Subject: Pipetting workstations for our rental fleet

We rent laboratory equipment to biotech firms and want an enclosed benchtop liquid handling workstation. It pipettes with eight probes and moves plates with its own gripper. Units change site several times a year, and newly trained staff use them hard. We would take 300 a year.

It stands in a bench bay 1,250 mm wide and 900 mm deep. It may be 1,250 mm high when shut, and stays under a shelf at 1,650 mm when open. Nothing that opens may block the aisle in front. The bench takes 200 kg.

The deck must hold at least 20 items on the ANSI/SLAS microplate footprint, besides tip disposal and washing. Probes and gripper must reach every one. The probes work at the 9 mm well pitch and spread evenly to 45 mm for tubes. Each draws 900 µl in one stroke. Tips must land within 0.5 mm of a well's centre. The gripper carries 0.7 kg, and crossing the deck takes 2 s at most.

Opening the machine must stop all motion, and should take one hand and under 50 N. A spilled reservoir must not reach the electronics. Our technician must be able to change a pump or a power supply on site within an hour. Please design to IEC 61010-1.

Supply is 230 V, 700 W continuous, through our existing IEC C13 leads. Control is by USB from the customer's computer.

We can pay about €45,000 a unit. We understand that your works and suppliers cover casting, moulding, vacuum forming, machining, gear cutting, presswork, extrusion, printing, sheet metal, board assembly and finishing.

## Design

**How many places fit the bay**

A microplate is 127.76 by 85.48 mm. With room for nests and fingers I take a pitch of 140 by 100 mm. Five columns and five rows lead to a machine 1,128 mm wide over the stop button and 810 mm deep. A sixth column would make it 1,268 mm wide and a sixth row 910 mm deep, and both miss the bay. So there are 25 places: 23 nests, a tip bin and a wash station.

Probes and gripper could have a bridge each. A second bridge 233 mm wide would cut each one's travel from 750 to 517 mm, while the outer columns are 560 mm apart. One bridge therefore carries both, with the pod on one side of its spine and the gripper on the other. Its 233 mm width plus 750 mm of travel take 983 of the 1,018 mm between the towers.

The syringe pumps can't ride on the probes, because a pump body is 44 mm wide against a 9 mm pitch. Standing on the roof, even one row would make the machine 1,120 + 141 = 1,261 mm high, and the limit is 1,250. So they go under the rear beam in two rows of four, which puts the beam's underside at 500 mm. I bring the labware up to meet the arm, on extruded stands 158 mm high. Longer probes instead would hang 481 mm below their guides at full stroke, where these hang 323, and would bend (481/323)³ = 3.3 times as far.

**Frame and bridge**

Towers, ties and cross members share one 40 by 60 mm aluminium extrusion with 5 mm walls and two ports that take M8 threads. It is sawn and drilled, so nothing is welded or straightened. The deck is 10 mm aluminium plate. In steel of the same thickness it would weigh 35 kg more and take the machine from 172 to 207 kg.

For X I compare a belt with an ironless linear motor. The belt is cheaper, but needs its tension checked after each move between sites. The motor gives 100 N, and the arm weighs about 20 kg, so it accelerates at 5 m/s². At 600 mm/s the full stroke takes 0.75/0.6 + 0.6/5 = 1.4 s. Should the arm coast into its end at that speed, it brings 20 × 0.6²/2 = 3.6 J, and each buffer takes 6 J.

The motor pushes at the rear, so the arm is a cantilever against sideways force. A 12 mm spine alone would give 6 mm at its front under 100 N. I bolt a closed extruded cell beside it, with a second moment of about 350,000 mm⁴: 100 × 590³/(3 × 70,000 × 350,000) = 0.28 mm. The drive boards stand between its flanges.

The rear rail lies against a milled shoulder. The arm's front hangs from the front rail on a 0.5 mm spring leaf, so the two rails needn't be exactly parallel. An error of 0.5 mm loads the blocks with only 16 N.

**Eight probes at 9 mm**

Each probe has a milled aluminium blade 8.8 mm thick, which slides on a rail of the spine. Its motor is 16 mm in diameter, nearly twice the pitch. Four motors point forward and four back, and they pass through 18.5 mm holes in the neighbouring blades.

The probe is a ground stainless tube with rack teeth, and the liquid line runs inside it. A pinion of 12 mm pitch radius turns 0.38 N m into 32 N, or about 27 N after losses. The stroke of 250 mm takes the bare mandrel to 255 mm, below the nest floor at 262.

For the spread, a scissor linkage would add up the play of its joints. I use one slotted lever instead. The blades' pins stand at equal steps of 30 mm in height, so a straight slot spaces them equally at every slant, from 9 to 50 mm. Two lead screws move the first and last blades.

A 0.075 N m motor on a lead of 10 mm gives 47 N before losses and about 36 N after. At 3,300 rpm it reaches 550 mm/s, and I use 500.

**Swinging a plate behind the door**

The fingers reach 113 mm from the wrist axis, so that they can take a plate from its left or right. Open, they sweep a radius of 141 mm. At the front end of travel that leaves 5 mm to the door pane. A held plate sweeps 182 mm and would hit the door there, and even empty fingers would break the light curtain, so the wrist turns further back. In the rear row, fully open fingers pass the pump hood by 1.5 mm. The syringe plungers stand out 2 mm further, so beside them the jaws open only part of the way. This fixes the gripper's travel at 402 mm, for rows that span 400.

Between plates the jaws may open only part of the way. Fully open, a pad holder would overlap the next plate by 1.2 mm.

- **Grip:** about 17 N a side is left after jaw friction. With rubber at 0.9 that holds 2 × 17 × 0.9 = 31 N, against 7 N of plate.
- **Lift:** 0.065 N m on a lead of 5 mm gives 82 N before losses and about 52 after. Gripper and plate weigh some 29 N. A brake holds them without power.
- **Wrist:** 0.5 N m through 48:32 teeth gives 0.75 N m, or about 0.65 after losses. Bringing the plate to 180°/s in 0.2 s takes 0.7 × 0.113² × 15.7 = 0.14 N m. A slip ring carries the grip motor's lead, so no wire twists.

**Shutting it in**

A door hinged at the top would sweep 829 mm through the aisle. Mine slides straight up by 522 mm, to about 1,472 mm. It weighs some 6.5 kg, and two balancers with 2 × 16 N each carry 64 N of that. Felt pads drag with about 25 N, which holds the door if one spring breaks.

Door skin and side covers are vacuum-formed ABS, 3.3 mm thick with 3° of draft. Injection moulds for parts a metre long don't pay at 300 a year. Sheet parts are laser-cut and bent. A few small shaped parts, such as the arm's nose, are printed in nylon.

A coded door switch, a light curtain and a stop button each open the safety relay. It cuts motor power 0.3 s after the axes are told to brake, and X needs 0.6/5 = 0.12 s. The curtain ends at 617 mm, so above that the switch alone guards the front.

The deck's grid holes are blind, its seams are filled with foam, its hatches have gaskets, and its cable ways have split rubber seals. The power supplies, X drive, safety relay and main board lie under it.

**Cables, assembly and service**

Cables and liquid lines reach the arm through two energy chains, and two smaller ones serve pod and gripper. The liquid lines part at a connector on top of the arm.

The frame is bolted up first, then come tray, deck, electronics, rear beam and pumps. The arm is built and tested on the bench and lowered onto its carriage, before canopy, door and covers close the machine.

Each pump row leaves to the front on its plate, the upper row before the lower. The power supplies come up through a deck hatch, once the rear nest over it is off, at two screws.

**Check against the order**

- **Bay:** met. 1,128 × 810 × 1,120 mm shut, of 1,250 × 900 × 1,250, and about 1,472 open under the shelf at 1,650, with nothing in the aisle.
- **Mass:** met by the machine alone, at 172 of 200 kg. With 23 plates of 0.7 kg it comes to 172 + 16 = 188 kg, which leaves 12 for liquid bottles on the same bench. To be weighed.
- **Deck and reach:** met for the 23 nests and for the probes, but only in part for the gripper. It has 1 mm to spare beyond the front and rear rows. Its hand hangs over the neighbouring place, so it can take a microplate only where the labware on one side is under about 70 mm high. For the right-hand column that is always the left side. Fingers long enough to cure this would strike tall tip boxes in passing, so I must ask the buyer before release: can all labware over 70 mm stand in the left-hand column? Every plate then has a low neighbour on one side; a no would change the gripper.
- **Spread:** met, 9 to 50 mm where 45 is asked. The full spread works only in the rear 160 mm or so of the pod's travel.
- **Volume:** met. A 6.55 mm bore over 30 mm draws 1.01 ml, against 900 µl.
- **Payload of 0.7 kg:** to be tested, since it rests on the pads' friction. The sums above leave a factor of four on the grip and 52/29 = 1.8 on the lift.
- **Tip within 0.5 mm:** to be tested, together with screw whirl at 3,000 rpm.
- **Crossing in 2 s:** met, 1.4 s.
- **Door with one hand, under 50 N:** about 25 N, to be tested, also with the hand at one end of the handle, where the door could bind on its rails.
- **Stop on opening, and IEC 61010-1:** designed in, to be tested.
- **Spills:** designed in, to be tested. A 300 ml reservoir spread over the deck stands 300,000/(1,010 × 748) = 0.4 mm deep, below the 3 mm rims of the cable ways. A splash could still fall through an open way towards the mains units: in the one on the open deck, two leads fill only 39 of 855 mm². So a split rubber seal in each way closes round its leads.
- **Service within an hour:** to be tested. A lower pump is the slow case.
- **Site moves and hard use:** not shown. The carriage has holes for a transport lock, but the way to lift 172 kg must be worked out, and shocks on the road and rough handling tested.
- **Supply:** met for continuous load. X takes 240 W, the four screw motors 127, pumps 96, lights 38, hubs 30 and the rest 19. That is 550 W, or about 610 of the 700 W at the inlet with supplies of 90% efficiency. The probe motors' 96 W don't come on top, because the controller moves probes and screws in turn. The inlet is a C14 and the computer's socket USB.
- **300 a year and €45,000:** not costed; suppliers' prices and our works' hours must be added up before release. Formed covers, one frame extrusion and four identical drive boards serve the price; the linear motor works against it.

The weak spot is the window. A push of 20 N at its middle bows it by about 3.4 mm, out of the 5 mm to the fingers. If the gripper overran into its buffer at that moment, they could touch. This is still open: the pane must be made stiffer before release, so that bow and overrun together stay below the gap. The controller must also keep probes and gripper off the labware, since no buffer can.

design.py (build123d, millimetres) builds the pieces and their assembly, and ends with product, the parts list, where each made piece names the folder of its shop programs. Its other words: bodies: what moves as one, the first standing still; joins: how the copies of a body hold; joints: a tree, each at 0 in the pose drawn; stops: copies that meet at the end of a range; loops: pins that close a linkage; couples: gears, screws, belts and cables; cables: drawn only; order: each copy with the way it comes from, and how far; show: about six seconds of the product at work; yearly: how many are made in a year; spec: the ratings, loads, sizes and flows of such a product; drives: what moves each axis; tools: tool points with their payload. Part 1 of 7:

FILE: design.py
"""Enclosed liquid handling workstation: a bridge arm with eight probes and a plate gripper over a grid deck."""
import math
from contextlib import contextmanager
from itertools import accumulate, pairwise

from build123d import *


X, Y, Z = Vector(1, 0, 0), Vector(0, 1, 0), Vector(0, 0, 1)
SIDES = (-1, 1)
ADD, CUT, KEEP = Mode.ADD, Mode.SUBTRACT, Mode.INTERSECT

# ---- Enclosure
HALF_W, HALF_D, HEIGHT = 560, 405, 1120
HEM_Z, SHOULDER_Z, SHOULDER_RISE, SHOULDER_R = 38, 940, 11, 50  # lower edge; top of the side covers at the rear, and its rise to the front; front curl of covers and door
SEAM_X = 479  # where the side covers meet door and skirt
SKIN = 3.3  # wall of the formed ABS covers
DRAFT = math.tan(math.radians(3))
COVER_FLAT = 40  # width of a side cover's corner facet
COVER_FACET = ((0, 8), (250, 7), (500, 10), (750, 24), (1000, 46))  # height, and how far the facet leans back there
COVER_OPENING = ((-326, -60), (-326, 260), (-292, 816, 42), (288, 816, 60), (288, -60))  # y, z, radius
DOOR_Y, DOOR_HALF, DOOR_Z, DOOR_RIM_Y, DOOR_BACK_Y, DOOR_LIFT = -404, 475, 119, -377, -348, 522
DOOR_TOP = SHOULDER_Z + SHOULDER_RISE - 3
PANE_Y, PANE = -376, 4  # front of the door's pane; thickness of the large panes
DOOR_FLOOR_Y = PANE_Y - SKIN
DOOR_STEP_Y = DOOR_FLOOR_Y - 12
DOOR_RECESSES = ((445, 241, 787, 20), (413, 265, 747, 14))  # half width, bottom, top, corner radius
WINDOW_HALF, WINDOW_Z = 392, (285, 725)
HANDLE_HALF, HANDLE_Z, HANDLE_H = 338, 181, 42
DOOR_SCREW_X, DOOR_SCREW_Z = (-306, -102, 102, 306), 766
DOOR_RAIL_X, DOOR_BLOCK_Z, DOOR_BAR, HEAD_RAIL_Z = 519, (160, 300), 8, (755, 785)
STILE_X, STILE_TOP, DOOR_GUIDE_Z, DOOR_GUIDE_GAP = (406, 458), 860, (815, 847), 0.5  # the carriers reach up past a guide on the front beam, which takes a push on the door
SIDE_WINDOW = (-282, 268, 120, 782)  # y0, y1, z0, z1 in the red frame
SWITCH_CORNER, STOP_BUTTON_AT, RESET_BUTTON_AT, BUTTON_D = (100, 70), (-255, 152), (-212, 152), 16  # the right frame's front corner carries the stop and reset buttons
SKIRT_TOP, SKIRT_BRACKET_X = 117, 270
CANOPY_X, CANOPY_FRONT, CANOPY_REAR, CANOPY_TOP, CANOPY_R, CANOPY_SEAM = 520, -335, 392, 1098, 18, 477
CANOPY_MID = (CANOPY_FRONT + CANOPY_REAR) / 2
CANOPY_WINDOW_Z, CANOPY_WINDOW_HALF, CANOPY_WINDOW_Y = (950, 1049), 399, (-271, 282)
SHEET = 2
BAND_Z, BAND_OUT, LENS_Z, ROOF_Z = 1085, 7, (1101, 1118), 1114  # the status bar round the roof
BAND_LONG, BAND_SHORT = 2 * (CANOPY_X - CANOPY_R), CANOPY_REAR - CANOPY_FRONT - 2 * CANOPY_R
ROOF_W, ROOF_H, LENS = 30, 40, 3
STRIP_LEAD, STRIP_Z = 30, 1107  # where the leads reach the LED strips

# ---- Frame: one 40 x 60 extrusion with two M8 ports
BAR_W, BAR_H, BAR_WALL, PORT, PORT_D = 40, 60, 5, 21, 6.8
FRAME_X = 529
FRAME_IN, FRAME_OUT = FRAME_X - BAR_W / 2, FRAME_X + BAR_W / 2
FRONT_Y, REAR_Y = -329, 360  # centres of the towers
MID_Y = (FRONT_Y + REAR_Y) / 2
FRONT_FACE, BACK_FACE = FRONT_Y - BAR_H / 2, REAR_Y + BAR_H / 2
BASE_Z, TIE_Z, TOP_Z, TOP_REAR_Y = 68, 833, 845, 370  # centres of the level members
TOWER_TOP = TOP_Z + BAR_H / 2
TIE_HOLES = (-250, -100, 100, 250)
BEARER_W, BEARER_Z, BEARER_HALF, BEARER_SLANT = 70, (16, 48), 478, 30
FOOT_X, WHEEL_FOOT_X, REAR_FOOT_X = (-280, 236), (-395, 395), (-437, 437)
DECK_Z, DECK_SEAM, SEAM_GAP, SEAL_T = (88, 98), 140, 2, 3  # three plates side by side with foam between them
GRID_X, GRID_Y, GRID_DEPTH = range(-455, 456, 70), range(-275, 226, 50), 6.8  # blind, so that spills stay on the deck
COLUMNS, ROWS, NEST_Z, NEST_FLOOR = (-280, -140, 0, 140, 280), (-225, -125, -25, 75, 175), 262, 6  # the front row leaves the fingers room to swing behind the door
PLATE_L, PLATE_W, WELL = 127.76, 85.48, 9  # ANSI/SLAS 1 footprint, ANSI/SLAS 4 well pitch
NEST_PLAY = 0.3
STAND_H, STAND_END = NEST_Z - NEST_FLOOR - DECK_Z[1], 28  # a stand ends so far past its last row, short of the hatch
BIN, BIN_T = (191, 455, ROWS[2] - 39, ROWS[2] + 39, 379), 1.5  # x0, x1, y0, y1, top; narrow enough for the open fingers at the nests beside it
POST_X, COMB_Z, DOCK_Z = (178, 190), (360, 363), (104, 108)  # comb and wash station stay on a post; the bin slides out of a groove
COMB_REACH, COMB_SLOT, COMB_DEEP = 32, 5.7, 12  # the slots pass the mandrel's land of 5.3, and their round ends catch a tip's collar of 6.5 on 4.7 mm2
HATCH, SIDE_HATCH = (-125, 110, 218, 318), (340, 480, 54, 246)  # service openings over main board and fan, and on each side over supplies, relay and servo drive
HATCH_LAP, GASKET_T, LID_T = 12, 1.5, 3
WASH_Z, WASH_W = (290, 350), 36
DRAIN_AT, DRAIN_OUT, SUPPLY_HOSE_WAY = (POST_X[0] - WASH_W / 2 + 7, ROWS[2]), (70, 118), (432, 200)  # waste and system liquid leave through the rear pane
DUCT_X, DUCT_Y, DECK_WAY_D = 482, 305, 38  # cable way through deck and rear beam
WAY_SEAL_D, WAY_SEAL_Z = 33, (97, 100)  # fills the bore of each deck grommet, where all leads run upright
TOWER_COVER_X, TOWER_COVER_Y, SOCKET_X = 455, 272, 471
CAN_SOCKET_Z, USB_SOCKET_Z, INLET_Z, HOST_Z = (425, 388, 232, 190), (343, 318, 293, 268), 160, 225
TOWER_VENT, TOWER_VENT_X, TOWER_VENT_Z = (12, 8), 485, (425, 441, 457)  # in the right cover, where the left one has its top socket
HUB, HUB_X, HUB_Z = (15, 24, 100), 517, 305  # a USB hub on each rear tower
FERRITE_AT, FERRITE_WAY, DEVICE_WAY = Vector(-435, 222, 184), Vector(1, 0, -0.4).normalized(), (-385, 285)
LEAD_X, LEAD_Z, SWITCH_LEAD_Z, GROMMET_D, STATUS_WAY = 494, (113, 488), (127, 141), 8.5, (-482, 328)
INLET_WINDOW = (DUCT_X - 20, DUCT_X + 20, INLET_Z - 32, HOST_Z + 17)  # through rear pane and right cover, for the mains and computer leads
TRAY_Y = (50, 320)  # electronics under the deck
SUPPLIES_AT, SERVO_AT, RELAY_AT, MAIN_BOARD_AT, FAN_AT = ((410, 97), (410, 178)), (-410, 200), (-410, 106), (-45, 268), (72, 268)
SUPPLY, SERVO, RELAY, UNIT_END, UNIT_LUG = (127, 76, 35), (130, 80, 30), (115, 95, 23), 11, 2  # boxed units; their ends carry plug-in terminals between two lugs
MAIN_BOARD, DRIVE_BOARD, SENSE_BOARD, PCB = (150, 80), (130, 84), (66, 50), 1.6
MAIN_PLUGS = {"supply": (66, -23), "relay": (66, -4), "arm": (66, 18), "pumps": (40, 32), "servo": (21, 32), "right tower": (4, 32), "left tower": (-13, 32), "computer": (-43, 32),
              "device 1": (-66, 20), "device 2": (-66, 0), "status": (-66, -20), "lamp": (-43, -32), "fan": (-25, -32)}  # sockets, from each board's middle
DRIVE_PLUGS = {**{k: (26 * k - 39, 33) for k in range(4)}, "in": (53, -5), "out": (-53, -5), "sense": (0, -35)}
SENSE_PLUG, SENSE_PADS = (18, 17), [(6 * k - 21, 0) for k in range(8)]
PUMP_X, PUMP_Y, PUMP_Z, PUMP_STROKE = (212, 256.5, 301, 345.5), 257, (420, 263), 30  # valve centres
VALVE_D, VALVE_L, PUMP_DEEP, PUMP_PLATE_Z = 29, 20, 110, (-115, 41)  # each row hangs on a plate, and leaves with it to the front
TUBE_RISE, FLUID_INLET = 31.5, (374, 200)  # where the liquid lines pass over a pump and enter the housing
PUMP_BOX, PUMP_FRONT, VALVE_COVER_Z = (152, 405, 134, 463), 235, 413  # x0, x1, z0, z1; face and lower edge of the strip over the valves

# ---- X axis
BEAM_Y, BEAM_Z, LIP_Y, LIP = 275, (500, 592), 238, 12
BEAM_PORT_Z = (512, 572)
X_RAIL_Y, X_RAIL, X_BLOCK_U, X_RANGE = 254, 950, 55, (-727, 23)
DATUM_W, DATUM_H = 3, 1.5  # the milled shoulder that the rear rail is pushed against
TRACK_Y, TRACK_H, TRACK_HALF, MAGNET_PITCH = (284, 346), 27, 480, 30
CHAIN_W, CHAIN_H, CHAIN_LINK, CHAIN_BEND = 30, 16, 30, 52  # energy chains: section, pitch, and degrees that a link bends
CHAIN_LIFT, CHAIN_HUB, CHAIN_LUG = CHAIN_H / 2 + 0.3, CHAIN_H / 2 + 0.5, 23.5  # from a pin to the seat of an end bracket, to a link's box, and to the bracket's screws
CHAIN_Y, CHAIN_R, CHAIN_FIXED_X, CHAIN_END_U = 368, 43, 10, -38.5
TUBE_CHAIN_Y, TUBE_FIXED_X, TUBE_END_U, SHELF_Z = 312, -35, 2.5, 885
SHELF_FRONT = 238  # the span lever clears this edge at every slant, with the pod's rear buffer crushed
BEAM_WAYS, RISER_X = (280, 130), -492  # cable ways under and on the rear beam
# Miniature profile rails, MGN12C and MGN15H: rail width, height, hole pitch; block height, width, length, holes along and across
RAIL_12, RAIL_15 = (12, 8, 25, 13, 27, 34.7, 15, 20), (15, 10, 40, 16, 32, 58.8, 25, 25)
RAIL_SINK, BLOCK_TAP = 4.5, {12: 3.5, 15: 4}  # counterbores of the rails; depth of the threads in the blocks
STOP_W, STOP_BASE, STOP_T, STOP_SCREW, BUFFER_UP, BUFFER_H = 16, 7, 10, 17, 18, 10  # end stops of the door
X_STOP, X_STOP_FOOT, X_STOP_W, X_STOP_H = 503, 480, 30, (13, 34)  # face of the stop, end of its foot; height of foot and upright
X_BUFFER_D, X_BUFFER_L, X_BUFFER_POST, X_BUFFER_Z = 17, 16, 10, 616  # on the carriage's ends; fully crushed, they leave 8 mm between arm and towers

# ---- Arm: u runs along x from the arm's middle
ARM_X, ARM_HALF, ARM_Y, ARM_Z, ARM_R, ARM_SHEET = 352, 116.5, (-358, 314), (621, 774), 32, 1.5
NOSE_HALF, NOSE_T, NOSE_SCREW_U, NOSE_SCREW_Z = 78, 6, 72, (679, 728)
COVER_STEP, COVER_HOLE = (-322, 3), (-266, 627)  # the covers' lower edge steps up before the corner; hanging hole of the right one
LOCK_HOLE_U = (0, 31)  # in the carriage's face, for the transport lock
CARRIAGE_Z, CARRIAGE_Y, CARRIAGE_HALF = (BEAM_Z[1] + RAIL_15[3], 626), (237.5, 283), 100
FRONT_PLATE_Y, REAR_PLATE_Y, BACK_PLATE_Y, PLATE_TOP = (-356.5, -346.5), (257, 269), (296, 304), 796
SPINE_U, SPINE_Z, RAIL_GROOVE = (-60, -48), (646, 760), 1  # the pod's rails lie against the lower walls of grooves
# The board web is the arm's beam against the X drive's force: a closed cell, with two flanges between which the drive boards stand
WEB_U, WEB_Z, WEB_REACH, WEB_WALLS, WEB_BOSS, WEB_PORT_D, BOARD_POST = (52, 74), (664, 774), 105, (3, 4), 12, 5.1, 6
ROOT_Y, ROOT_U, FOOT_TOP = 244, -30, CARRIAGE_Z[1] + 14  # the rear plate is thick from here on, and in its foot
WEB_PORTS = [(u, z) for u in (WEB_U[0] + WEB_BOSS / 2, WEB_REACH - WEB_BOSS / 2) for z in (WEB_Z[0] + WEB_BOSS / 2, WEB_Z[1] - WEB_BOSS / 2)]
NOTCH_U, NOTCH_Z = WEB_U[1] - 1, (WEB_Z[0] + 15, WEB_Z[1] - 15)  # way through the rear plate for the boards' leads
SPINE_MID = (FRONT_PLATE_Y[1] + REAR_PLATE_Y[0]) / 2
Y_RAIL, POD_RAIL_Z, GRIPPER_RAIL_Z = 595, (655, 685, 715, 745), (689, 745)
LEAD_SCREWS, Y_LEAD = {"pod": (24, 645), "span": (54, 645), "gripper": (-54, 773)}, 10  # u, z
COLLAR_Y = 240
SHOE_U, LEAF_W, LEAF_T, LEAF_Z = -6, 56, 0.5, (715, 735, 797)  # the arm's front hangs on a leaf, which lets the front block float in y; its foot, free from, top
GRIPPER_RAIL_Y, RAIL_BUFFER_D, GRIPPER_BUFFER_D = SPINE_MID - 4, 26, 32
TROUGH_U, TROUGH_Y, TROUGH_Z = (-71, -24), (-300, 186), (PLATE_TOP + 3, PLATE_TOP + 21)  # the energy chains of pod and gripper roll in it
POD_LANE, GRIPPER_LANE, Y_CHAIN_W, Y_CHAIN_R, Y_CHAIN_FIXED = -36.5, -58.5, 18, 48, -5  # their middles; the radius strains a liquid line by 2.1%
SEAT_T, SEAT_TIE = 3, 42  # the plate under each chain's moving end, and its slots for a cable tie
HORN_TOP = TROUGH_Z[0] + SHEET + 2 * Y_CHAIN_R - SEAT_T
HORN_U, HORN_Z = (12.5, 36.5), (HORN_TOP - 22, HORN_TOP)  # head of the horn that carries that plate, from the middle of its chain
UNION, UNION_Y = (16, 30, 10), 100  # all eight liquid lines part in the trough, so that a probe's line is changed from there
DRIVE_BOARD_U, DRIVE_BOARD_Y, DRIVE_BOARD_Z = WEB_U[1] + BOARD_POST, (-255, -115, 25, 165), sum(WEB_Z) / 2

# ---- Pod: eight blades, each with a hollow rack
PROBES, PROBE_U, PROBE_Y = 8, 8, -19  # the rear probe's place
BLADE = WELL - 0.2  # the span lever alone sets the pitch; the blades touch only when the span is homed
POD_RANGE, SPAN_MAX, PROBE_RANGE = (-218, 230), 50, (-250, 3)  # the probes reach all five rows
BLADE_W, BLADE_Z, STEM_Z, STEM_W, TAB_W, TAB_T = (-29, 32), (660, 772), 578, 20, -37, 4.3
BLADE_RAIL = (0, 3, 2, 1, 0, 3, 2, 1)  # the rail that each blade rides on
FOOT_LIP, FOOT_PIN_D, FOOT_PIN_W = 2, 2.5, TAB_W + 4.3  # a lip squares each foot to its block, and a pin sets the height of its blade
BLADE_MOTOR_Z = (678, 702, 726, 750, 750, 678, 702, 726)
MOTOR_WAY, FLEX_W, FLEX_DEEP = 18.5, 26.5, 0.8  # holes for the neighbours' motors; the rebate in which a motor's flat lead runs up its blade
MODULE, PINION_TEETH, RACK_D, RACK_Z, RACK_TEETH_Z, RACK_GAPS = 0.5, 48, 6, (572, 1024), 668, 220
TOOTH_PITCH, BACKLASH = math.pi * MODULE, 0.05
RACK_PLAY, PINION_FACE, PINION_HUB, PINION_SCREW = 0.02, 3, (9, 5.8), 4.2  # ground off the rack; teeth, hub and set screw of its pinion
RACK_PITCH_LINE = RACK_D / 2 - MODULE
PINION_W = RACK_PITCH_LINE + MODULE * PINION_TEETH / 2
SLEEVE_Z, MANDREL_L, LINE_BORE, CAP_L = (539, RACK_Z[0]), 30, 2.2, 18
STUD_L, RELIEF, NIPPLE_COLLAR, NIPPLE_STUD = 10, 1.5, 4, 6  # the M5 studs of rack and nipple; the nipple's collar and its M6 stud
FERRULE_D, FERRULE_L, PORT_BORE, PORT_THREAD, FLOW_D = 4.8, 3.5, 5, 8.5, 1.5  # flat-bottom port M6 for a flangeless ferrule, which is 3.9 long before it is squeezed
MANDREL_Z, PORT_DEEP = SLEEVE_Z[0] - NIPPLE_COLLAR, RELIEF + NIPPLE_STUD + FERRULE_L
LAND_D, LAND_L, CONE_L = 5.3, 7, 10  # the land stops the tip and enters the comb
LINE_BEND, LINE_REACH, LINE_CROWN = 25, 27, 1071  # the rear probe's liquid line loops over the pod: radius, reach behind its tie, and crown
REACH_STEP, CROWN_STEP = 11, 3  # each further loop is larger by so much, and so is long enough for its probe's share of the span
CLIP_Z, BAND_AT, BAND_L = (580, 590), (4.6, 546), 8  # where a sense wire is held on its blade and on its probe
# The blades' pins stand at equal steps of height in one straight slot of the span lever, so the pitch is equal at every slant
LEVER_Z, PIN_STEP, LEVER_W, LEVER_T, PIN_D, PIN_L, TAIL_W = 680, 30, 24, 6.6, 4, 7, 12
PIN_Z = [LEVER_Z + (PROBES - 1 - i) * PIN_STEP for i in range(PROBES)]
LEVER_L = math.ceil((PROBES - 1) * math.hypot(SPAN_MAX, PIN_STEP)) + 1
NUT_HOLES, NUT_D, NUT_FLANGE = 10.5, 14, 4
SENSE_AT, SENSE_TILT = (73, 598), 19  # middle of the level sense board, across from the probe row

# ---- Gripper: a and v run along x and y from the wrist axis
WRIST_U, WRIST_Y, GRIPPER_Y_RANGE, GRIPPER_Z_RANGE = -85, -131, (-95, 307), (-250, 3)  # the wrist axis reaches every row, and the fingers take a plate from its left or right
COLUMN_A, COLUMN_V, COLUMN_Z, WRIST_TOP, CAP_Z = 24, 36, (525, 640), 553, 628
MAST_A, MAST_V, MAST_TOP, Z_RAIL, Z_RAIL_TOP, Z_BLOCK_Z = -10, (-34, -18), 1020, 410, 1058, (692, 742)
MAST_W, MAST_FOOT = 14, COLUMN_Z[1] - 4  # the mast stands in a slot of the cap, which squares the lift motor to the rail
RING_D, RING_L, STUB_D, STUB_L, HOSE_D = 12.5, 20, 5, 5, 7  # slip ring on the wrist axis; the stubs of its rotor and of the grip motor, and the hose that joins them
Z_SCREW, Z_LEAD, Z_SHELF, CAP_WAY = (-8, 20.5), 5, (660, 668), (11, -26)
SADDLE_A, SADDLE_V, SADDLE_TOP, Y_BLOCK_V = (4, 12), (-5, 37), 762, 24
WRIST_TEETH, WRIST_PINION_TEETH, GRIP_TEETH, GEAR_Z = 48, 32, 16, (542, 548)
WRIST_BEARINGS = (1, 11)  # above the foot of the column
GEAR_HUB_Z, SET_SCREW_Z, HOME_TURN = 552.5, 550.3, -20  # hub of the wrist gear; where the home switch stands
WRIST_MOTOR_V = -MODULE * (WRIST_TEETH + WRIST_PINION_TEETH) / 2
HAND_A, HAND_V, HAND_Z, JAW_Z, JAW_V, JAW_TRAVEL = 36, 19, (497, 521), (500, 514), 13.5, 16
FINGER_T, FINGER_REACH, PAD_Z, PAD_L, PAD_T = 5, 113, (427, 434), 30, 1.5
FINGER_A = HAND_A + 0.5
PAD_W, SWIVEL_PIN, SWIVEL = 8, 4.6, 3  # two pads on each holder, which swivels so many degrees to lie on the plate
LIFT_DATUM = (8, 8)

# ---- Screws: head diameter and height; pitch; clearance hole; counterbore
HEADS = {"ISO4762": {1.6: (3, 1.6), 2: (3.8, 2), 2.5: (4.5, 2.5), 3: (5.5, 3), 4: (7, 4), 5: (8.5, 5), 6: (10, 6), 8: (13, 8)},
         "ISO7380": {3: (5.7, 1.65), 4: (7.6, 2.2), 5: (9.5, 2.75)},
         "ISO10642": {2: (4.48, 1.24), 2.5: (5.6, 1.55), 3: (6.72, 1.86), 4: (8.96, 2.48), 5: (11.2, 3.1)}}
CAP, BUTTON, FLUSH = HEADS
KINDS = {CAP: "Cap screw", BUTTON: "Button screw", FLUSH: "Countersunk screw"}
PITCH = {1.6: 0.35, 2: 0.4, 2.5: 0.45, 3: 0.5, 4: 0.7, 5: 0.8, 6: 1, 8: 1.25, 10: 1.5}
CLEARANCE = {1.6: 1.8, 2: 2.4, 2.5: 2.9, 3: 3.4, 4: 4.5, 5: 5.5, 6: 6.6, 8: 9}
COUNTERBORE = {1.6: 3.5, 2: 4.4, 2.5: 5.2, 3: 6.2, 4: 7.8, 5: 9.5, 6: 11, 8: 14}
CLINCH_D = 5.4  # hole for a self-clinching nut M4


# ================================================================ Features
def about(origin):
    """Sizes of the assembly, measured from the piece's own origin."""
    return Locations(-Vector(origin))


def stood(point, way, across=None):
    """The place whose z points along way."""
    return Plane(origin=Vector(point), z_dir=way, x_dir=across or (X if abs(Vector(way).X) < 0.9 else Y)).location


def sketch_plane(axis, level):
    """Square to axis: its coordinates are (y, z), (x, z) or (x, y)."""
    return Plane.YZ.offset(level) if axis == X else Plane.XZ.offset(-level) if axis == Y else Plane.XY.offset(level)


def outline(points, plane=Plane.XY):
    """A sketch through corners (a, b), or (a, b, radius) where they are rounded."""
    corners = []
    for before, corner, after in zip([points[-1], *points], points, [*points[1:], points[0]]):
        p = Vector(*corner[:2])
        a, b = (Vector(*before[:2]) - p).normalized(), (Vector(*after[:2]) - p).normalized()
        radius, half = corner[2] if len(corner) > 2 else 0, math.radians(a.get_angle(b)) / 2
        run = radius / math.tan(half)
        corners.append((p + a * run, p + (a + b).normalized() * radius * (1 / math.sin(half) - 1), p + b * run) if radius else (p, p, p))
    edges = []
    for (start, middle, end), following in zip(corners, [*corners[1:], corners[0]]):
        if start != end:
            edges.append(Edge.make_three_point_arc(start, middle, end))
        if (following[0] - end).length > 1e-5:
            edges.append(Edge.make_line(end, following[0]))
    return facing_up(edges, plane)


def facing_up(edges, plane=Plane.XY):
    face = Face(Wire(edges))
    return plane * (face if face.normal_at().Z > 0 else -face)


def rect(a0, a1, b0, b1, radius=0):
    return [(a0, b0, radius), (a1, b0, radius), (a1, b1, radius), (a0, b1, radius)]


def both_halves(points):
    """An outline that is symmetric about a = 0, from its right half."""
    return [*points, *[(-p[0], *p[1:]) for p in points[::-1]]]


def prism(axis, start, end, points, mode=ADD):
    """An outline extruded along axis."""
    add(Solid.extrude(outline(points, sketch_plane(axis, start)).face(), axis * (end - start)), mode=mode)


def slab(x0, x1, y0, y1, z0, z1):
    return Solid.make_box(abs(x1 - x0), abs(y1 - y0), abs(z1 - z0), Plane((min(x0, x1), min(y0, y1), min(z0, z1))))


def block(x0, x1, y0, y1, z0, z1, mode=ADD):
    add(slab(x0, x1, y0, y1, z0, z1), mode=mode)


def rounds(points, way, d, length, mode=ADD):
    """A boss of diameter d from each point, along way."""
    add([Solid.make_cylinder(d / 2, length, Plane(origin=Vector(p), z_dir=way)) for p in points], mode=mode)


def holes(points, way, d, depth):
    rounds(points, way, d, depth, CUT)


def lead_ins(points, way, d, size=0.4):
    """A 45 degree chamfer at the mouth of each hole."""
    add([Solid.make_cone(d / 2 + size, d / 2 - 0.1, size + 0.1, Plane(origin=Vector(p), z_dir=way)) for p in points], mode=CUT)


def turned(profile, mode=ADD):
    """A profile of (radius, z), revolved about z."""
    add(Solid.revolve(outline(profile, Plane.XZ).face(), 360, Axis.Z), mode=mode)


def folded(axis, start, end, path, thickness, radius):
    """Sheet that is bent along axis; the metal lies to the left of the path, and radius is the inner one."""
    points = [Vector(*p) for p in path]
    normals = [Z.cross((b - a).normalized()) for a, b in zip(points, points[1:])]
    near, far = [], []
    for p, n0, n1 in zip(points, [normals[0], *normals], [*normals, normals[-1]]):
        q, turn = p + (n0 + n1) * (thickness / (1 + n0.dot(n1))), n0.cross(n1).Z
        radii = (0, 0) if abs(turn) < 1e-6 else (radius + thickness, radius) if turn > 0 else (radius, radius + thickness)
        near.append((p.X, p.Y, radii[0]))
        far.append((q.X, q.Y, radii[1]))
    prism(axis, start, end, near + far[::-1])


def gear(teeth, start, end):
    """Involute teeth at 20 degrees about z, the first on x."""
    pitch = MODULE * teeth / 2
    base, root, tip = pitch * math.cos(math.radians(20)), pitch - 1.25 * MODULE, pitch + MODULE
    involute = lambda r: math.tan(a := math.acos(min(base / r, 1))) - a
    half = lambda r: (TOOTH_PITCH - BACKLASH) / (4 * pitch) + involute(pitch) - involute(r) + 0.07 / r * (r == root)
    spot = lambda r, k, side: (r * math.cos(t := 2 * math.pi * k / teeth + side * half(r)), r * math.sin(t))
    edges = []
    for k in range(teeth):
        edges += [Edge.make_three_point_arc(spot(root, k, -1), spot(pitch, k, -1), spot(tip, k, -1)),
                  Edge.make_three_point_arc(spot(tip, k, -1), spot(tip, k, 0), spot(tip, k, 1)),
                  Edge.make_three_point_arc(spot(tip, k, 1), spot(pitch, k, 1), spot(root, k, 1)),
                  Edge.make_line(spot(root, k, 1), spot(root, k + 1, -1))]
    extrude(facing_up(edges, Plane.XY.offset(start)), end - start, dir=Z)


def rack_gaps(start, count, pitch_line):
    """The outline, as (along, up), of the gaps that are cut into a rack."""
    lean, half = math.tan(math.radians(20)), (TOOTH_PITCH + BACKLASH) / 4
    over, deep = 1.2 * MODULE, 1.25 * MODULE
    gap = [(-half - over * lean, over), (-half + deep * lean, -deep), (half - deep * lean, -deep), (half + over * lean, over)]
    points = [(start + (k + 0.5) * TOOTH_PITCH + a, pitch_line + b) for k in range(count) for a, b in gap]
    return points + [(points[-1][0], pitch_line + 2), (points[0][0], pitch_line + 2)]


class Screws:
    """Like screws of one joint: their heads face out and bear at seats, and they clamp grip millimetres."""

    def __init__(self, kind, d, length, grip, out, seats):
        self.kind, self.d, self.length, self.grip = kind, d, length, grip
        self.seats = [(Vector(p), out * math.copysign(1, Vector(p).dot(out)) if isinstance(out, Outward) else out) for p in seats]
        self.name = f"{KINDS[kind]} M{d:g}x{length:g}"


class Outward(Vector):
    """Away from the middle along this axis, on either side."""


class Inward(Outward):
    """Toward the middle along this axis, on either side."""

    def __mul__(self, factor):
        return Vector(self) * -factor


OUT_X, IN_X, OUT_Y = Outward(1, 0, 0), Inward(1, 0, 0), Outward(0, 1, 0)


def bore(point, way, d, depth):
    return Solid.make_cylinder(d / 2, depth, Plane(origin=point, z_dir=way))


def clear(*joints, sink=0, d=None):
    """Clearance holes for these screws, with their countersinks, or counterbores sink deep."""
    for screws in joints:
        hole = d or CLEARANCE[screws.d]
        add([bore(p, -out, hole, screws.grip) for p, out in screws.seats], mode=CUT)
        if screws.kind == FLUSH:
            head = HEADS[FLUSH][screws.d][0]
            add([Solid.make_cone(head / 2, hole / 2, (head - hole) / 2, Plane(origin=p, z_dir=-out)) for p, out in screws.seats], mode=CUT)
        elif sink:
            add([bore(p, out, COUNTERBORE[screws.d], sink) for p, out in screws.seats], mode=CUT)


def tapped(*joints, depth=None):
    """Tapped holes for these screws, two pitches past their tips unless a depth is given."""
    add([bore(p - out * s.grip, -out, s.d, depth or s.length - s.grip + 2 * PITCH[s.d]) for s in joints for p, out in s.seats], mode=CUT)


def threads(*joints, origin=(0, 0, 0), depth=None):
    """The tapped holes of a bought unit, as its data sheet lists them."""
    ends = [(s, p - Vector(origin) - out * s.grip, out) for s in joints for p, out in s.seats]
    return [{"male": False, "d": s.d, "pitch": PITCH[s.d], "from": list(p), "to": list(p - out * (depth or s.length - s.grip + 2 * PITCH[s.d]))} for s, p, out in ends]


def stud(d, start, end, male=True):
    return {"male": male, "d": d, "pitch": PITCH[d], "from": [0, 0, start], "to": [0, 0, end]}


def circle(count, radius, start=0):
    return [(radius * math.cos(t), radius * math.sin(t)) for t in (math.radians(start + 360 * k / count) for k in range(count))]


def corners(length, width, edge=0):
    return [(a * (length / 2 - edge), b * (width / 2 - edge)) for a in SIDES for b in SIDES]


def rail_holes(rail, length):
    count = int((length - 10) // rail[2]) + 1
    return [(k - (count - 1) / 2) * rail[2] for k in range(count)]


# ================================================================ Screwed joints
# The screws of arm, pod, gripper and door, and those that clamp plastics or thin sheet, are bought with a locking patch, which their standard names leave out
# Frame
TIE_BOLTS = Screws(CAP, 8, 70, BAR_H - 8.5, OUT_Y, [(s * FRAME_X, y, z + p * PORT) for s in SIDES for y in (FRONT_FACE + 8.5, BACK_FACE - 8.5) for z in (BASE_Z, TIE_Z) for p in SIDES])
CROSS_BOLTS = Screws(CAP, 8, 45, 28, OUT_X, [(s * (FRAME_IN + 28), y + p * PORT, BASE_Z) for s in SIDES for y in (FRONT_Y, REAR_Y) for p in SIDES])
MID_BOLTS = Screws(CAP, 8, 25, BAR_WALL, OUT_X, [(s * (FRAME_IN + BAR_WALL), MID_Y + p * PORT, BASE_Z) for s in SIDES for p in SIDES])
FRONT_BEAM_BOLTS, TOP_BEAM_BOLTS = (Screws(CAP, 8, 25, BAR_WALL, OUT_X, [(s * (FRAME_IN + BAR_WALL), y, TOP_Z + p * PORT) for s in SIDES for p in SIDES]) for y in (FRONT_Y, TOP_REAR_Y))
BEAM_BOLTS = Screws(CAP, 8, 45, 28, OUT_X, [(s * (FRAME_IN + 28), REAR_Y + p * PORT, z) for s in SIDES for p in SIDES for z in BEAM_PORT_Z])
BEARER_BOLTS = Screws(CAP, 8, 25, BAR_WALL, Z, [(x, y, BEARER_Z[1] + BAR_WALL) for x in (-340, -160, 160, 340) for y in (FRONT_Y, REAR_Y)])
DECK_SCREWS = Screws(FLUSH, 5, 16, DECK_Z[1] - DECK_Z[0], Z, [(x, y, DECK_Z[1]) for x in (-430, -210, -70, 70, 210, 430) for y in (FRONT_Y, MID_Y, REAR_Y)])
TRAY_SCREWS = Screws(BUTTON, 4, 6, SHEET, -Z, [(s * FRAME_X, MID_Y + y, HEM_Z - SHEET) for s in SIDES for y in TIE_HOLES[2:]])
SUPPLY_SCREWS, SERVO_SCREWS, RELAY_SCREWS = (Screws(BUTTON, 4, 8, UNIT_LUG, Z, [(x + a, y + b, HEM_Z + UNIT_LUG) for x, y in at for a, b in corners(*size[:2], 5)]) for at, size in ((SUPPLIES_AT, SUPPLY), ([SERVO_AT], SERVO), ([RELAY_AT], RELAY)))
FAN_SCREWS = Screws(BUTTON, 4, 20, 15, Z, [(FAN_AT[0] + a, FAN_AT[1] + b, HEM_Z + 15) for a, b in corners(50, 50)])
TRAY_NUTS = [Vector(p.X, p.Y, HEM_Z - SHEET) for screws in (SUPPLY_SCREWS, SERVO_SCREWS, RELAY_SCREWS, FAN_SCREWS) for p, _ in screws.seats]
MAIN_BOARD_Z = HEM_Z - SHEET + 8
MAIN_BOARD_SCREWS = Screws(CAP, 3, 6, PCB, Z, [(MAIN_BOARD_AT[0] + a, MAIN_BOARD_AT[1] + b, MAIN_BOARD_Z + PCB) for a, b in corners(*MAIN_BOARD, 5)])
# Deck
LONG_STANDS, SHORT_STANDS = [(x, ROWS[2]) for x in COLUMNS[:3]], [(x, y) for x in COLUMNS[3:] for y in (sum(ROWS[:2]) / 2, sum(ROWS[3:]) / 2)]
NESTS = [(x, y) for x in COLUMNS for y in ROWS[:-1] if x in COLUMNS[:3] or y != ROWS[2]]  # all but the rear row; bin and wash station take two of the 25 places
DOCK_SCREWS = Screws(FLUSH, 5, 12, DOCK_Z[0] - DECK_Z[1], Z, [(x, ROWS[2] + y, DOCK_Z[0]) for x, y in ((205, -25), (205, 25), (400, 0))])
POST_SCREWS = Screws(FLUSH, 5, 16, DOCK_Z[0] - DECK_Z[1], -Z, [(sum(POST_X) / 2, ROWS[2] + s * 25, DECK_Z[1]) for s in SIDES])
COMB_SCREWS = Screws(CAP, 4, 12, COMB_Z[1] - COMB_Z[0], Z, [(sum(POST_X) / 2, ROWS[2] + s * 22, COMB_Z[1]) for s in SIDES])
HATCHES = [HATCH, SIDE_HATCH, (-SIDE_HATCH[1], -SIDE_HATCH[0], *SIDE_HATCH[2:])]
HATCH_SPOTS = [(x, y0 - HATCH_LAP / 2) for x0, x1, y0, _ in HATCHES for x in (x0 + 20, x1 - 20)] + [(x, HATCH[3] + HATCH_LAP / 2) for x in (HATCH[0] + 20, HATCH[1] - 20)]
HATCH_SPOTS += [(x, y1 - 25) for x0, x1, _, y1 in HATCHES[1:] for x in (x0 - HATCH_LAP / 2, x1 + HATCH_LAP / 2)]  # in front of the pumps, where a driver reaches them
HATCH_SCREWS = Screws(BUTTON, 4, 10, GASKET_T + LID_T, Z, [(x, y, DECK_Z[1] + GASKET_T + LID_T) for x, y in HATCH_SPOTS])
WASH_SCREWS = Screws(CAP, 4, 45, WASH_W, -X, [(POST_X[0] - WASH_W, ROWS[2] + s * 25, WASH_Z[0] + 7) for s in SIDES])
NEST_SCREWS = Screws(FLUSH, 4, 12, NEST_FLOOR, Z, [(0, s * 20, NEST_FLOOR) for s in SIDES])


def stand_screws(rows):
    return Screws(CAP, 5, 10, 5, Z, [(a, b, 5) for a, b in corners(70, 100 * (rows - 1))])


# Rear beam, towers and pumps
X_RAIL_SCREWS = Screws(CAP, 3, 12, RAIL_15[1] - RAIL_SINK, Z, [(x, X_RAIL_Y, BEAM_Z[1] + RAIL_15[1] - RAIL_SINK) for x in rail_holes(RAIL_15, X_RAIL)])
FRONT_RAIL_Z = TOP_Z - BAR_H / 2
FRONT_RAIL_SCREWS = Screws(CAP, 3, 10, X_RAIL_SCREWS.grip, -Z, [(p.X, FRONT_Y, FRONT_RAIL_Z - X_RAIL_SCREWS.grip) for p, _ in X_RAIL_SCREWS.seats])
TRACK_SCREWS = Screws(CAP, 4, 30, TRACK_H - 5, Z, [(x, TRACK_Y[1] - 7, BEAM_Z[1] + TRACK_H - 5) for x in range(-450, 451, 150)])
X_STOP_SCREWS = Screws(CAP, 5, 16, X_STOP_H[0] - 6, Z, [(s * (X_STOP_FOOT + 8), X_RAIL_Y + p * 8, BEAM_Z[1] + X_STOP_H[0] - 6) for s in SIDES for p in SIDES])
LAMP_SCREWS = Screws(CAP, 3, 8, 3, -Z, [(x, 245, BEAM_Z[1] - LIP - 3) for x in (-430, 0, 410)])
CHAIN_SCREWS = Screws(CAP, 3, 8, 3, Z, [(CHAIN_FIXED_X + CHAIN_LUG, CHAIN_Y + s * 11.5, BEAM_Z[1] + 3) for s in SIDES])
TOWER_COVER_SCREWS = Screws(CAP, 5, 65, REAR_Y - BAR_H / 2 - TOWER_COVER_Y, -Y, [(s * 517, TOWER_COVER_Y, z) for s in SIDES for z in (153, 480)])
HUB_SCREWS = Screws(CAP, 3, 8, 3, -Y, [(s * HUB_X, REAR_Y - BAR_H / 2 - 3, HUB_Z + p * (HUB[2] / 2 + 5)) for s in SIDES for p in SIDES])
TOWER_EARTH_SCREW = Screws(BUTTON, 4, 6, 1.3, -Y, [(HUB_X, REAR_Y - BAR_H / 2 - 1.3, 215)])
DECK_EARTH_SCREW = Screws(BUTTON, 4, 8, 1.3, Z, [(470, 372, DECK_Z[1] + 1.3)])
PUMP_SCREWS = Screws(BUTTON, 3, 6, SHEET, -Y, [(a, -SHEET, b) for a, b in ((-15, 22), (15, -110))])
PUMP_BOX_SCREWS = Screws(BUTTON, 4, 8, SHEET, -Z, [(x, y, BEAM_Z[0] - SHEET) for x in (PUMP_BOX[0] - 12, PUMP_BOX[1] + 12) for y in (295, 360)])
HOOD_BAR_SCREWS = Screws(CAP, 4, 30, 24, -Z, [(x, BEAM_Y + 10, BEAM_Z[0] - 24) for x in (180, 377)])
HOOD_SCREWS = Screws(BUTTON, 4, 8, SHEET, -Y, [(x, BEAM_Y, 484) for x in (213, 344)])
PUMP_PLATE_SCREWS = Screws(BUTTON, 4, 8, SHEET, -Y, [(x, PUMP_Y - SHEET, z) for x in (PUMP_BOX[0] + 21, PUMP_BOX[1] - 21) for z in (20, -37)])
TOWER_TIE_SCREWS = Screws(BUTTON, 3, 6, SHEET, IN_X, [(s * TOWER_COVER_X, TOWER_COVER_Y + 11, 462) for s in SIDES])  # each holds a cable tie's saddle
SHELF_TIE_SCREWS = Screws(BUTTON, 3, 8, 3, Z, [(x, y, SHELF_Z + 3) for x, y in ((225, 260), (430, 260), (460, 245))])
SHELF_SCREWS = Screws(BUTTON, 4, 8, 3, -Y, [(x, TOP_REAR_Y - BAR_W / 2 - 3, TOP_Z) for x in (-450, -150, 150, 450)])
DUCT_SCREWS = Screws(BUTTON, 3, 6, 3, Z, [(x, 262, SHELF_Z + 3) for x in (-440, -160, 120)])
TUBE_CHAIN_SCREWS = Screws(CAP, 3, 6, 3, -Z, [(TUBE_FIXED_X - CHAIN_LUG, TUBE_CHAIN_Y + s * 11.5, SHELF_Z - 3) for s in SIDES])
CURTAIN_Y, CURTAIN_Z, CAMERA_Z = FRONT_Y + 17, (125, 617), 778
CURTAIN_LUG = (210, 17)
CURTAIN_SCREWS = Screws(CAP, 4, 8, 3, IN_X, [(s * (FRAME_IN - 3), CURTAIN_Y - CURTAIN_LUG[1], sum(CURTAIN_Z) / 2 + p * CURTAIN_LUG[0]) for s in SIDES for p in SIDES])
CAMERA_SCREWS = Screws(CAP, 3, 8, 4, Y, [(s * FRAME_X, FRONT_Y + BAR_H / 2 + 4, CAMERA_Z + p * 18) for s in SIDES for p in SIDES])
# Door
DOOR_RAIL, DOOR_RAIL_Z = DOOR_BLOCK_Z[1] - DOOR_BLOCK_Z[0] + DOOR_LIFT + 34, (sum(DOOR_BLOCK_Z) + DOOR_LIFT) / 2
DOOR_RAIL_SCREWS = Screws(CAP, 3, 8, RAIL_12[1] - RAIL_SINK, -Y, [(s * DOOR_RAIL_X, FRONT_FACE - RAIL_12[1] + RAIL_SINK, DOOR_RAIL_Z + rail_holes(RAIL_12, DOOR_RAIL)[k]) for s in SIDES for k in (2, 4, 9, 15, 21, 27)])
CARRIER_Z, DOOR_STOP_X = (DOOR_BLOCK_Z[0] - 18, DOOR_BLOCK_Z[1] + 18), 517
DOOR_STOP_Z = {-1: CARRIER_Z[0] - BUFFER_H, 1: CARRIER_Z[1] + DOOR_LIFT + BUFFER_H}
DOOR_STOP_SCREWS = Screws(BUTTON, 5, 12, STOP_BASE, -Y, [(s * DOOR_STOP_X, FRONT_FACE - STOP_BASE, z + p * STOP_SCREW) for s in SIDES for p, z in DOOR_STOP_Z.items()])
DOOR_BLOCK_SCREWS = Screws(BUTTON, 3, 8, PANE + 1, -Y, [(s * DOOR_RAIL_X + a, PANE_Y - 1, z + b) for s in SIDES for z in DOOR_BLOCK_Z for a, b in corners(RAIL_12[7], RAIL_12[6])])
DOOR_BAR_SCREWS = Screws(FLUSH, 4, 8, DOOR_BAR - PANE, Y, [(s * x, PANE_Y + DOOR_BAR, HANDLE_Z) for s in SIDES for x in (418, 448)])
HEAD_RAIL_SCREWS = Screws(FLUSH, 4, 12, PANE, Y, [(p.X, PANE_Y + PANE, sum(HEAD_RAIL_Z) / 2) for p, _ in DOOR_BAR_SCREWS.seats])
DOOR_GUIDE_SCREWS = Screws(CAP, 4, 20, 14.5, -Y, [(s * sum(STILE_X) / 2, FRONT_Y - BAR_W / 2 - 14.5, sum(DOOR_GUIDE_Z) / 2 + p * 6) for s in SIDES for p in SIDES])
SKIN_SCREWS = Screws(BUTTON, 4, 12, SKIN, -Y, [(x, DOOR_STEP_Y, DOOR_SCREW_Z) for x in DOOR_SCREW_X])
HANDLE_SCREWS = Screws(BUTTON, 4, 12, 1.5 + SKIN, -Y, [(x, DOOR_FLOOR_Y - 1.5, HANDLE_Z) for x in DOOR_SCREW_X])
ANCHOR_X, ANCHOR_L, REEL_D = 496, 15, 44
ANCHOR_SCREWS = Screws(BUTTON, 4, 20, ANCHOR_L + 1, Y, [(s * ANCHOR_X, PANE_Y + PANE + ANCHOR_L + 1, DOOR_BLOCK_Z[0]) for s in SIDES])
UPPER_ANCHOR_L = 10
UPPER_ANCHOR_SCREWS = Screws(BUTTON, 4, 16, UPPER_ANCHOR_L + 1, Y, [(s * ANCHOR_X, PANE_Y + PANE + UPPER_ANCHOR_L + 1, DOOR_BLOCK_Z[1] - 15) for s in SIDES])
DOOR_SWITCH_AT, DOOR_MAGNET_AT, SWITCH_HOLES = Vector(FRAME_IN, FRONT_FACE + 10, 240), Vector(FRAME_IN - 5, PANE_Y + PANE, 240), 11
DOOR_SWITCH_SCREWS = Screws(CAP, 3, 12, 8, -X, [DOOR_SWITCH_AT + (-8, 0, s * SWITCH_HOLES) for s in SIDES])
DOOR_MAGNET_SCREWS = Screws(CAP, 3, 12, 8, Y, [DOOR_MAGNET_AT + (0, 8, s * SWITCH_HOLES) for s in SIDES])
REEL_SCREWS = Screws(CAP, 5, 16, 11, -Y, [(s * (ANCHOR_X - REEL_D / 2 + 3), FRONT_Y - BAR_W / 2 - 11, TOP_Z) for s in SIDES])
# Panels and canopy
SIDE_FRAME_X = FRAME_OUT + 3
SIDE_FRAME_SCREWS = Screws(FLUSH, 4, 8, 3, OUT_X, [(s * SIDE_FRAME_X, y, z) for s in SIDES for y in (FRONT_Y, REAR_Y) for z in (220, 650)])

COVER_SCREWS = Screws(CAP, 4, 45, BAR_W, IN_X, [(s * FRAME_IN, y, z) for s in SIDES for y in (FRONT_Y - 9, REAR_Y) for z in (130, 800)])
REAR_PANE_SCREWS = Screws(BUTTON, 4, 8, PANE, Y, [(s * FRAME_X, BACK_FACE + PANE, z) for s in SIDES for z in (130, 450, 770)])
SKIRT_BRACKET_SCREWS = Screws(BUTTON, 5, 12, 3, -Y, [(s * SKIRT_BRACKET_X + p * 32, FRONT_Y - BEARER_W / 2 - 3, 24) for s in SIDES for p in SIDES])
SKIRT_SCREWS = Screws(BUTTON, 3, 6, SHEET, Z, [(s * SKIRT_BRACKET_X + p * 20, -381, HEM_Z + SHEET) for s in SIDES for p in SIDES])
CANOPY_FOOT_Z = TIE_Z + BAR_H / 2
CANOPY_SIDE_SCREWS = Screws(BUTTON, 4, 6, SHEET, Z, [(s * FRAME_X, MID_Y + y, CANOPY_FOOT_Z + SHEET) for s in SIDES for y in TIE_HOLES])
CANOPY_END_SCREWS = Screws(BUTTON, 4, 6, SHEET, Z, [(x, y, TOWER_TOP + SHEET) for x in (-420, 0, 420) for y in (CANOPY_FRONT + 11, CANOPY_REAR - 11)])
ROOF_END_SCREWS = Screws(FLUSH, 3, 8, SHEET, OUT_Y, [(x, y, BAND_Z + 6) for x in (-489, -450, -150, 150, 450, 489) for y in (CANOPY_FRONT, CANOPY_REAR)])
ROOF_SIDE_SCREWS = Screws(FLUSH, 3, 8, SHEET, OUT_X, [(s * CANOPY_X, CANOPY_MID + y, BAND_Z + 6) for s in SIDES for y in (-300, 0, 300)])
BAND_END_SCREWS = Screws(CAP, 4, 50, ROOF_H, -Z, [(x, y, CANOPY_TOP - ROOF_H) for x in (-380, 380) for y in (CANOPY_FRONT + 13, CANOPY_REAR - 13)])
BAND_SIDE_SCREWS = Screws(CAP, 4, 50, ROOF_H, -Z, [(s * (CANOPY_X - 13), CANOPY_MID + y, CANOPY_TOP - ROOF_H) for s in SIDES for y in (-220, 220)])
PURLIN_SCREWS = Screws(CAP, 4, 16, 11, Z, [(0, y, CANOPY_TOP + 11) for y in (CANOPY_FRONT + 25, CANOPY_REAR - 25)])
ROOF_POSTS = [Vector(s * 440, y, CANOPY_TOP) for s in SIDES for y in (CANOPY_FRONT + 23, CANOPY_REAR - 23)]  # the roof is a fixed guard
ROOF_PANE_SCREWS = Screws(BUTTON, 4, 10, PANE, Z, [(x, y, ROOF_Z + PANE) for x, y in [*[(p.X, p.Y) for p in ROOF_POSTS], *[(0, CANOPY_MID + s * 280) for s in SIDES]]])
# Arm
X_BLOCK_SCREWS = Screws(CAP, 3, 12, 8.5, Z, [(s * X_BLOCK_U + a, X_RAIL_Y + b, CARRIAGE_Z[0] + 8.5) for s in SIDES for a, b in corners(*RAIL_15[6:])])
FORCER_SCREWS = Screws(CAP, 4, 20, 13, Z, [(u, 277.5, CARRIAGE_Z[0] + 13) for u in (-85, -25, 25, 85)])
READ_HEAD_SCREWS = Screws(CAP, 3, 20, 13, -Y, [(u, CARRIAGE_Y[0] - 13, 619) for u in (-90, -80)])
FOOT_Y = (ROOT_Y + REAR_PLATE_Y[1]) / 2
ARM_SCREWS = [Screws(CAP, 6, length, z - CARRIAGE_Z[1], Z, [(s * 82, FOOT_Y, z)]) for s, length, z in ((-1, 25, FOOT_TOP), (1, 65, NOTCH_Z[0]))]
ARM_DOWELS = [(u, X_RAIL_Y, CARRIAGE_Z[1]) for u in (-70, 70)]
SPINE_DOWELS = [(sum(SPINE_U) / 2, z) for z in (685, 729)]
TIE_SPOTS = [(sum(SPINE_U) / 2, z) for z in (664, 707, 752)]
FRONT_PLATE_SCREWS = Screws(CAP, 4, 16, 5, -Y, [(u, FRONT_PLATE_Y[1] - 5, z) for u, z in TIE_SPOTS])
REAR_PLATE_SCREWS = Screws(CAP, 5, 20, 12, Y, [(u, REAR_PLATE_Y[1], z) for u, z in TIE_SPOTS])
WEB_FRONT_SCREWS = Screws(CAP, 6, 20, 4, -Y, [(u, FRONT_PLATE_Y[1] - 4, z) for u, z in WEB_PORTS[:2]])
WEB_REAR_SCREWS = Screws(CAP, 6, 45, REAR_PLATE_Y[1] - ROOT_Y, Y, [(u, REAR_PLATE_Y[1], z) for u, z in WEB_PORTS])
BACK_PLATE_SCREWS = Screws(CAP, 5, 45, BACK_PLATE_Y[1] - REAR_PLATE_Y[1], Y, [(u, BACK_PLATE_Y[1], z) for u, z in ((-40, 650), (-20, 780), (50, 784), (55, 690))])
Y_MOTOR_SCREWS = Screws(CAP, 3, 12, 8, -Y, [(u + a, BACK_PLATE_Y[0], z + b) for u, z in LEAD_SCREWS.values() for a, b in circle(3, 9.5, 90)])
POD_BUFFERS, GRIPPER_BUFFERS = ((BLADE_RAIL[-1], 0), (BLADE_RAIL[0], 23)), (4, 23)  # the rail holes that carry the front and rear buffers
POD_RAIL_SCREWS = Screws(CAP, 3, 8, DOOR_RAIL_SCREWS.grip, X, [(SPINE_U[1] + DOOR_RAIL_SCREWS.grip, SPINE_MID + rail_holes(RAIL_12, Y_RAIL)[k], z) for level, z in enumerate(POD_RAIL_Z) for k in (1, 4, 8, 14, 18, 22)])
GRIPPER_RAIL_SCREWS = Screws(CAP, 3, 8, DOOR_RAIL_SCREWS.grip, -X, [(SPINE_U[0] - DOOR_RAIL_SCREWS.grip, GRIPPER_RAIL_Y + rail_holes(RAIL_12, Y_RAIL)[k], z) for z, ends in zip(GRIPPER_RAIL_Z, ((1, 22), ())) for k in (6, 11, 15, 19, *ends)])
BUFFER_GRIP = DOOR_RAIL_SCREWS.grip + 6
POD_BUFFER_SCREWS = Screws(CAP, 3, 16, BUFFER_GRIP, X, [(SPINE_U[1] + BUFFER_GRIP, SPINE_MID + rail_holes(RAIL_12, Y_RAIL)[k], POD_RAIL_Z[level]) for level, k in POD_BUFFERS])
GRIPPER_BUFFER_SCREWS = Screws(CAP, 3, 16, BUFFER_GRIP, -X, [(SPINE_U[0] - BUFFER_GRIP, GRIPPER_RAIL_Y + rail_holes(RAIL_12, Y_RAIL)[k], GRIPPER_RAIL_Z[1]) for k in GRIPPER_BUFFERS])
SHOE_Z = (770, FRONT_RAIL_Z - RAIL_15[3])
SHOE_SCREWS = Screws(CAP, 4, 10, LEAF_T, -Y, [(SHOE_U + s * 21, FRONT_PLATE_Y[1], SHOE_Z[0] + 7) for s in SIDES])
LEAF_SCREWS = Screws(CAP, 4, 8, LEAF_T, Y, [(SHOE_U + s * 21, FRONT_PLATE_Y[1] + LEAF_T, LEAF_Z[1] - 7) for s in SIDES])
TROUGH_SCREWS = Screws(BUTTON, 3, 6, SHEET, Z, [(u, TROUGH_Y[1] + 14, TROUGH_Z[0] + SHEET) for u in (-44, -32)])
TROUGH_POST_SCREW = Screws(BUTTON, 4, 25, TROUGH_Z[0] + SHEET - 784, Z, [(-43, sum(FRONT_PLATE_Y) / 2, TROUGH_Z[0] + SHEET)])
TROUGH_FLOOR = TROUGH_Z[0] + SHEET
Y_CHAIN_SCREWS = Screws(BUTTON, 3, 10, 3 + SHEET, Z, [(u + s * (Y_CHAIN_W / 2 - 3.5), Y_CHAIN_FIXED + CHAIN_LUG, TROUGH_FLOOR + 3) for u in (POD_LANE, GRIPPER_LANE) for s in SIDES])
UNION_SCREWS = Screws(BUTTON, 3, 5, SHEET, -Z, [(POD_LANE, UNION_Y + s * 9, TROUGH_Z[0]) for s in SIDES])
SEAT_SCREWS = Screws(CAP, 3, 10, SEAT_T, Z, [(u, 0, HORN_TOP + SEAT_T) for u in (HORN_U[0] + 5, HORN_U[1] - 5)])
Y_CHAIN_END_SCREWS = Screws(BUTTON, 3, 6, 3, Z, [(s * (Y_CHAIN_W / 2 - 3.5), CHAIN_LUG, HORN_TOP + SEAT_T + 3) for s in SIDES])
SHOE_BLOCK_SCREWS = Screws(CAP, 3, 25, 21.5, -Z, [(SHOE_U + a, FRONT_Y + b, SHOE_Z[1] - 21.5) for a, b in corners(*RAIL_15[6:])])
DRIVE_BOARD_SCREWS = Screws(CAP, 3, 5, PCB, X, [(DRIVE_BOARD_U + PCB, y + a, DRIVE_BOARD_Z + b) for y in DRIVE_BOARD_Y for a, b in corners(*DRIVE_BOARD, 5)])
CHAIN_SEAT_Z = BEAM_Z[1] + 2 * CHAIN_R
CHAIN_BRACKET_SCREWS = Screws(BUTTON, 4, 8, 3, Y, [(CHAIN_END_U + u, BACK_PLATE_Y[1] + 3, CHAIN_SEAT_Z + 18) for u in (16, 34)])
CHAIN_END_SCREWS = Screws(CAP, 3, 6, 3, Z, [(CHAIN_END_U + CHAIN_LUG, CHAIN_Y + s * 11.5, CHAIN_SEAT_Z + 3) for s in SIDES])
TUBE_GUIDE_SCREWS = Screws(BUTTON, 4, 8, 3, Z, [(u, sum(REAR_PLATE_Y) / 2, PLATE_TOP + 3) for u in (-38, -18)])
TUBE_END_SCREWS = Screws(CAP, 3, 6, 3, Z, [(TUBE_END_U - CHAIN_LUG, TUBE_CHAIN_Y + s * 11.5, PLATE_TOP + 6) for s in SIDES])
ARM_COVER_SCREWS = Screws(BUTTON, 3, 6, ARM_SHEET, OUT_X, [(s * ARM_HALF, sum(BACK_PLATE_Y) / 2, z) for s in SIDES for z in (652, 741)])
NOSE_SCREWS = Screws(BUTTON, 3, 10, ARM_SHEET + 1.5, -Y, [(s * NOSE_SCREW_U, ARM_Y[0] - 1.5, z) for s in SIDES for z in NOSE_SCREW_Z])
# Pod, from a probe's axis
FOOT_W = SPINE_U[1] + RAIL_12[3] - PROBE_U
FOOT_SCREWS = Screws(BUTTON, 3, 6, 3, X, [(FOOT_W + 3, a, b) for a, b in corners(*RAIL_12[6:])])


def blade_side(i):
    """The rear four blades have their motors on the right, pointing forward; the front four on the left, pointing back."""
    return 1 if i < PROBES / 2 else -1


def blade_screws(side, z):
    return Screws(BUTTON, 3, 8, BLADE / 2 - 1.9, Y * side, [(FOOT_PIN_W, side * (BLADE / 2 - 1.9), z + s * 7) for s in SIDES])


def probe_motor_screws(i):
    side = blade_side(i)
    return Screws(FLUSH, 2, 5, 2.5, Y * side, [(side * PINION_W, -side * (BLADE / 2 - 2.5), BLADE_MOTOR_Z[i] + s * 6) for s in SIDES])


def nut_screws(point, out, across):
    return Screws(CAP, 3, 10, NUT_FLANGE, out, [Vector(point) + out * NUT_FLANGE + across * s * NUT_HOLES for s in SIDES])


POD_NUT = (LEAD_SCREWS["pod"][0] - PROBE_U, BLADE / 2, LEAD_SCREWS["pod"][1])
SPAN_NUT = (LEAD_SCREWS["span"][0] - PROBE_U, BLADE / 2, LEAD_SCREWS["span"][1])
POD_NUT_SCREWS, SPAN_NUT_SCREWS = nut_screws(POD_NUT, Y, Z), nut_screws(SPAN_NUT, Y, Z)
SENSE_HOLDER_SCREWS = Screws(CAP, 3, 10, 4, -Y, [(w, -BLADE / 2 - 4, 622) for w in (30, 50)])
SENSE_PLACE = stood((SENSE_AT[0], 20.5, SENSE_AT[1]), Z.rotate(Axis.Y, -SENSE_TILT), X.rotate(Axis.Y, -SENSE_TILT))
SENSE_BOARD_SCREWS = Screws(CAP, 3, 6, PCB, Z, [(a, b, PCB) for a, b in corners(*SENSE_BOARD, 4)])
# Gripper, from the wrist axis
SADDLE_SCREWS = Screws(CAP, 3, 8, 5, -X, [(SADDLE_A[1] - 5, Y_BLOCK_V + a, z + b) for z in GRIPPER_RAIL_Z for a, b in corners(*RAIL_12[6:])])
Z_BLOCK_SCREWS = Screws(CAP, 3, 8, 5, Y, [(MAST_A + a, SADDLE_V[0] + 5, z + b) for z in Z_BLOCK_Z for a, b in corners(RAIL_12[7], RAIL_12[6])])
Z_RAIL_SCREWS = Screws(CAP, 3, 8, DOOR_RAIL_SCREWS.grip, Y, [(MAST_A, MAST_V[1] + DOOR_RAIL_SCREWS.grip, Z_RAIL_TOP - Z_RAIL / 2 + rail_holes(RAIL_12, Z_RAIL)[k]) for k in (0, 5, 8, 11, 14)])
Z_STOP_SCREW = Screws(CAP, 3, 20, DOOR_RAIL_SCREWS.grip + 10, Y, [(MAST_A, MAST_V[1] + DOOR_RAIL_SCREWS.grip + 10, Z_RAIL_TOP - Z_RAIL / 2 + rail_holes(RAIL_12, Z_RAIL)[-2])])
HOME_AT, MAGNET_AT = (circle(1, radius, HOME_TURN)[0] for radius in (17, 16))
NUT_ARM_SCREWS = Screws(CAP, 4, 16, 8, Y, [(sum(SADDLE_A) / 2, SADDLE_V[1] + 8, z) for z in (720, 746)])
GRIPPER_NUT = (LEAD_SCREWS["gripper"][0] - WRIST_U, SADDLE_V[1] + 8, LEAD_SCREWS["gripper"][1])
GRIPPER_NUT_SCREWS, Z_NUT_SCREWS = nut_screws(GRIPPER_NUT, Y, X), nut_screws((*Z_SCREW, Z_SHELF[1]), Z, Y)
MAST_SCREWS = Screws(CAP, 3, 16, MAST_FOOT - CAP_Z - 3, -Z, [(MAST_A, v, CAP_Z + 3) for v in (-30, -22)])
Z_MOTOR_SCREWS = Screws(CAP, 3, 12, 8.5, Z, [(Z_SCREW[0] + a, Z_SCREW[1] + b, CAP_Z + 8.5) for a, b in circle(3, 9.5)])
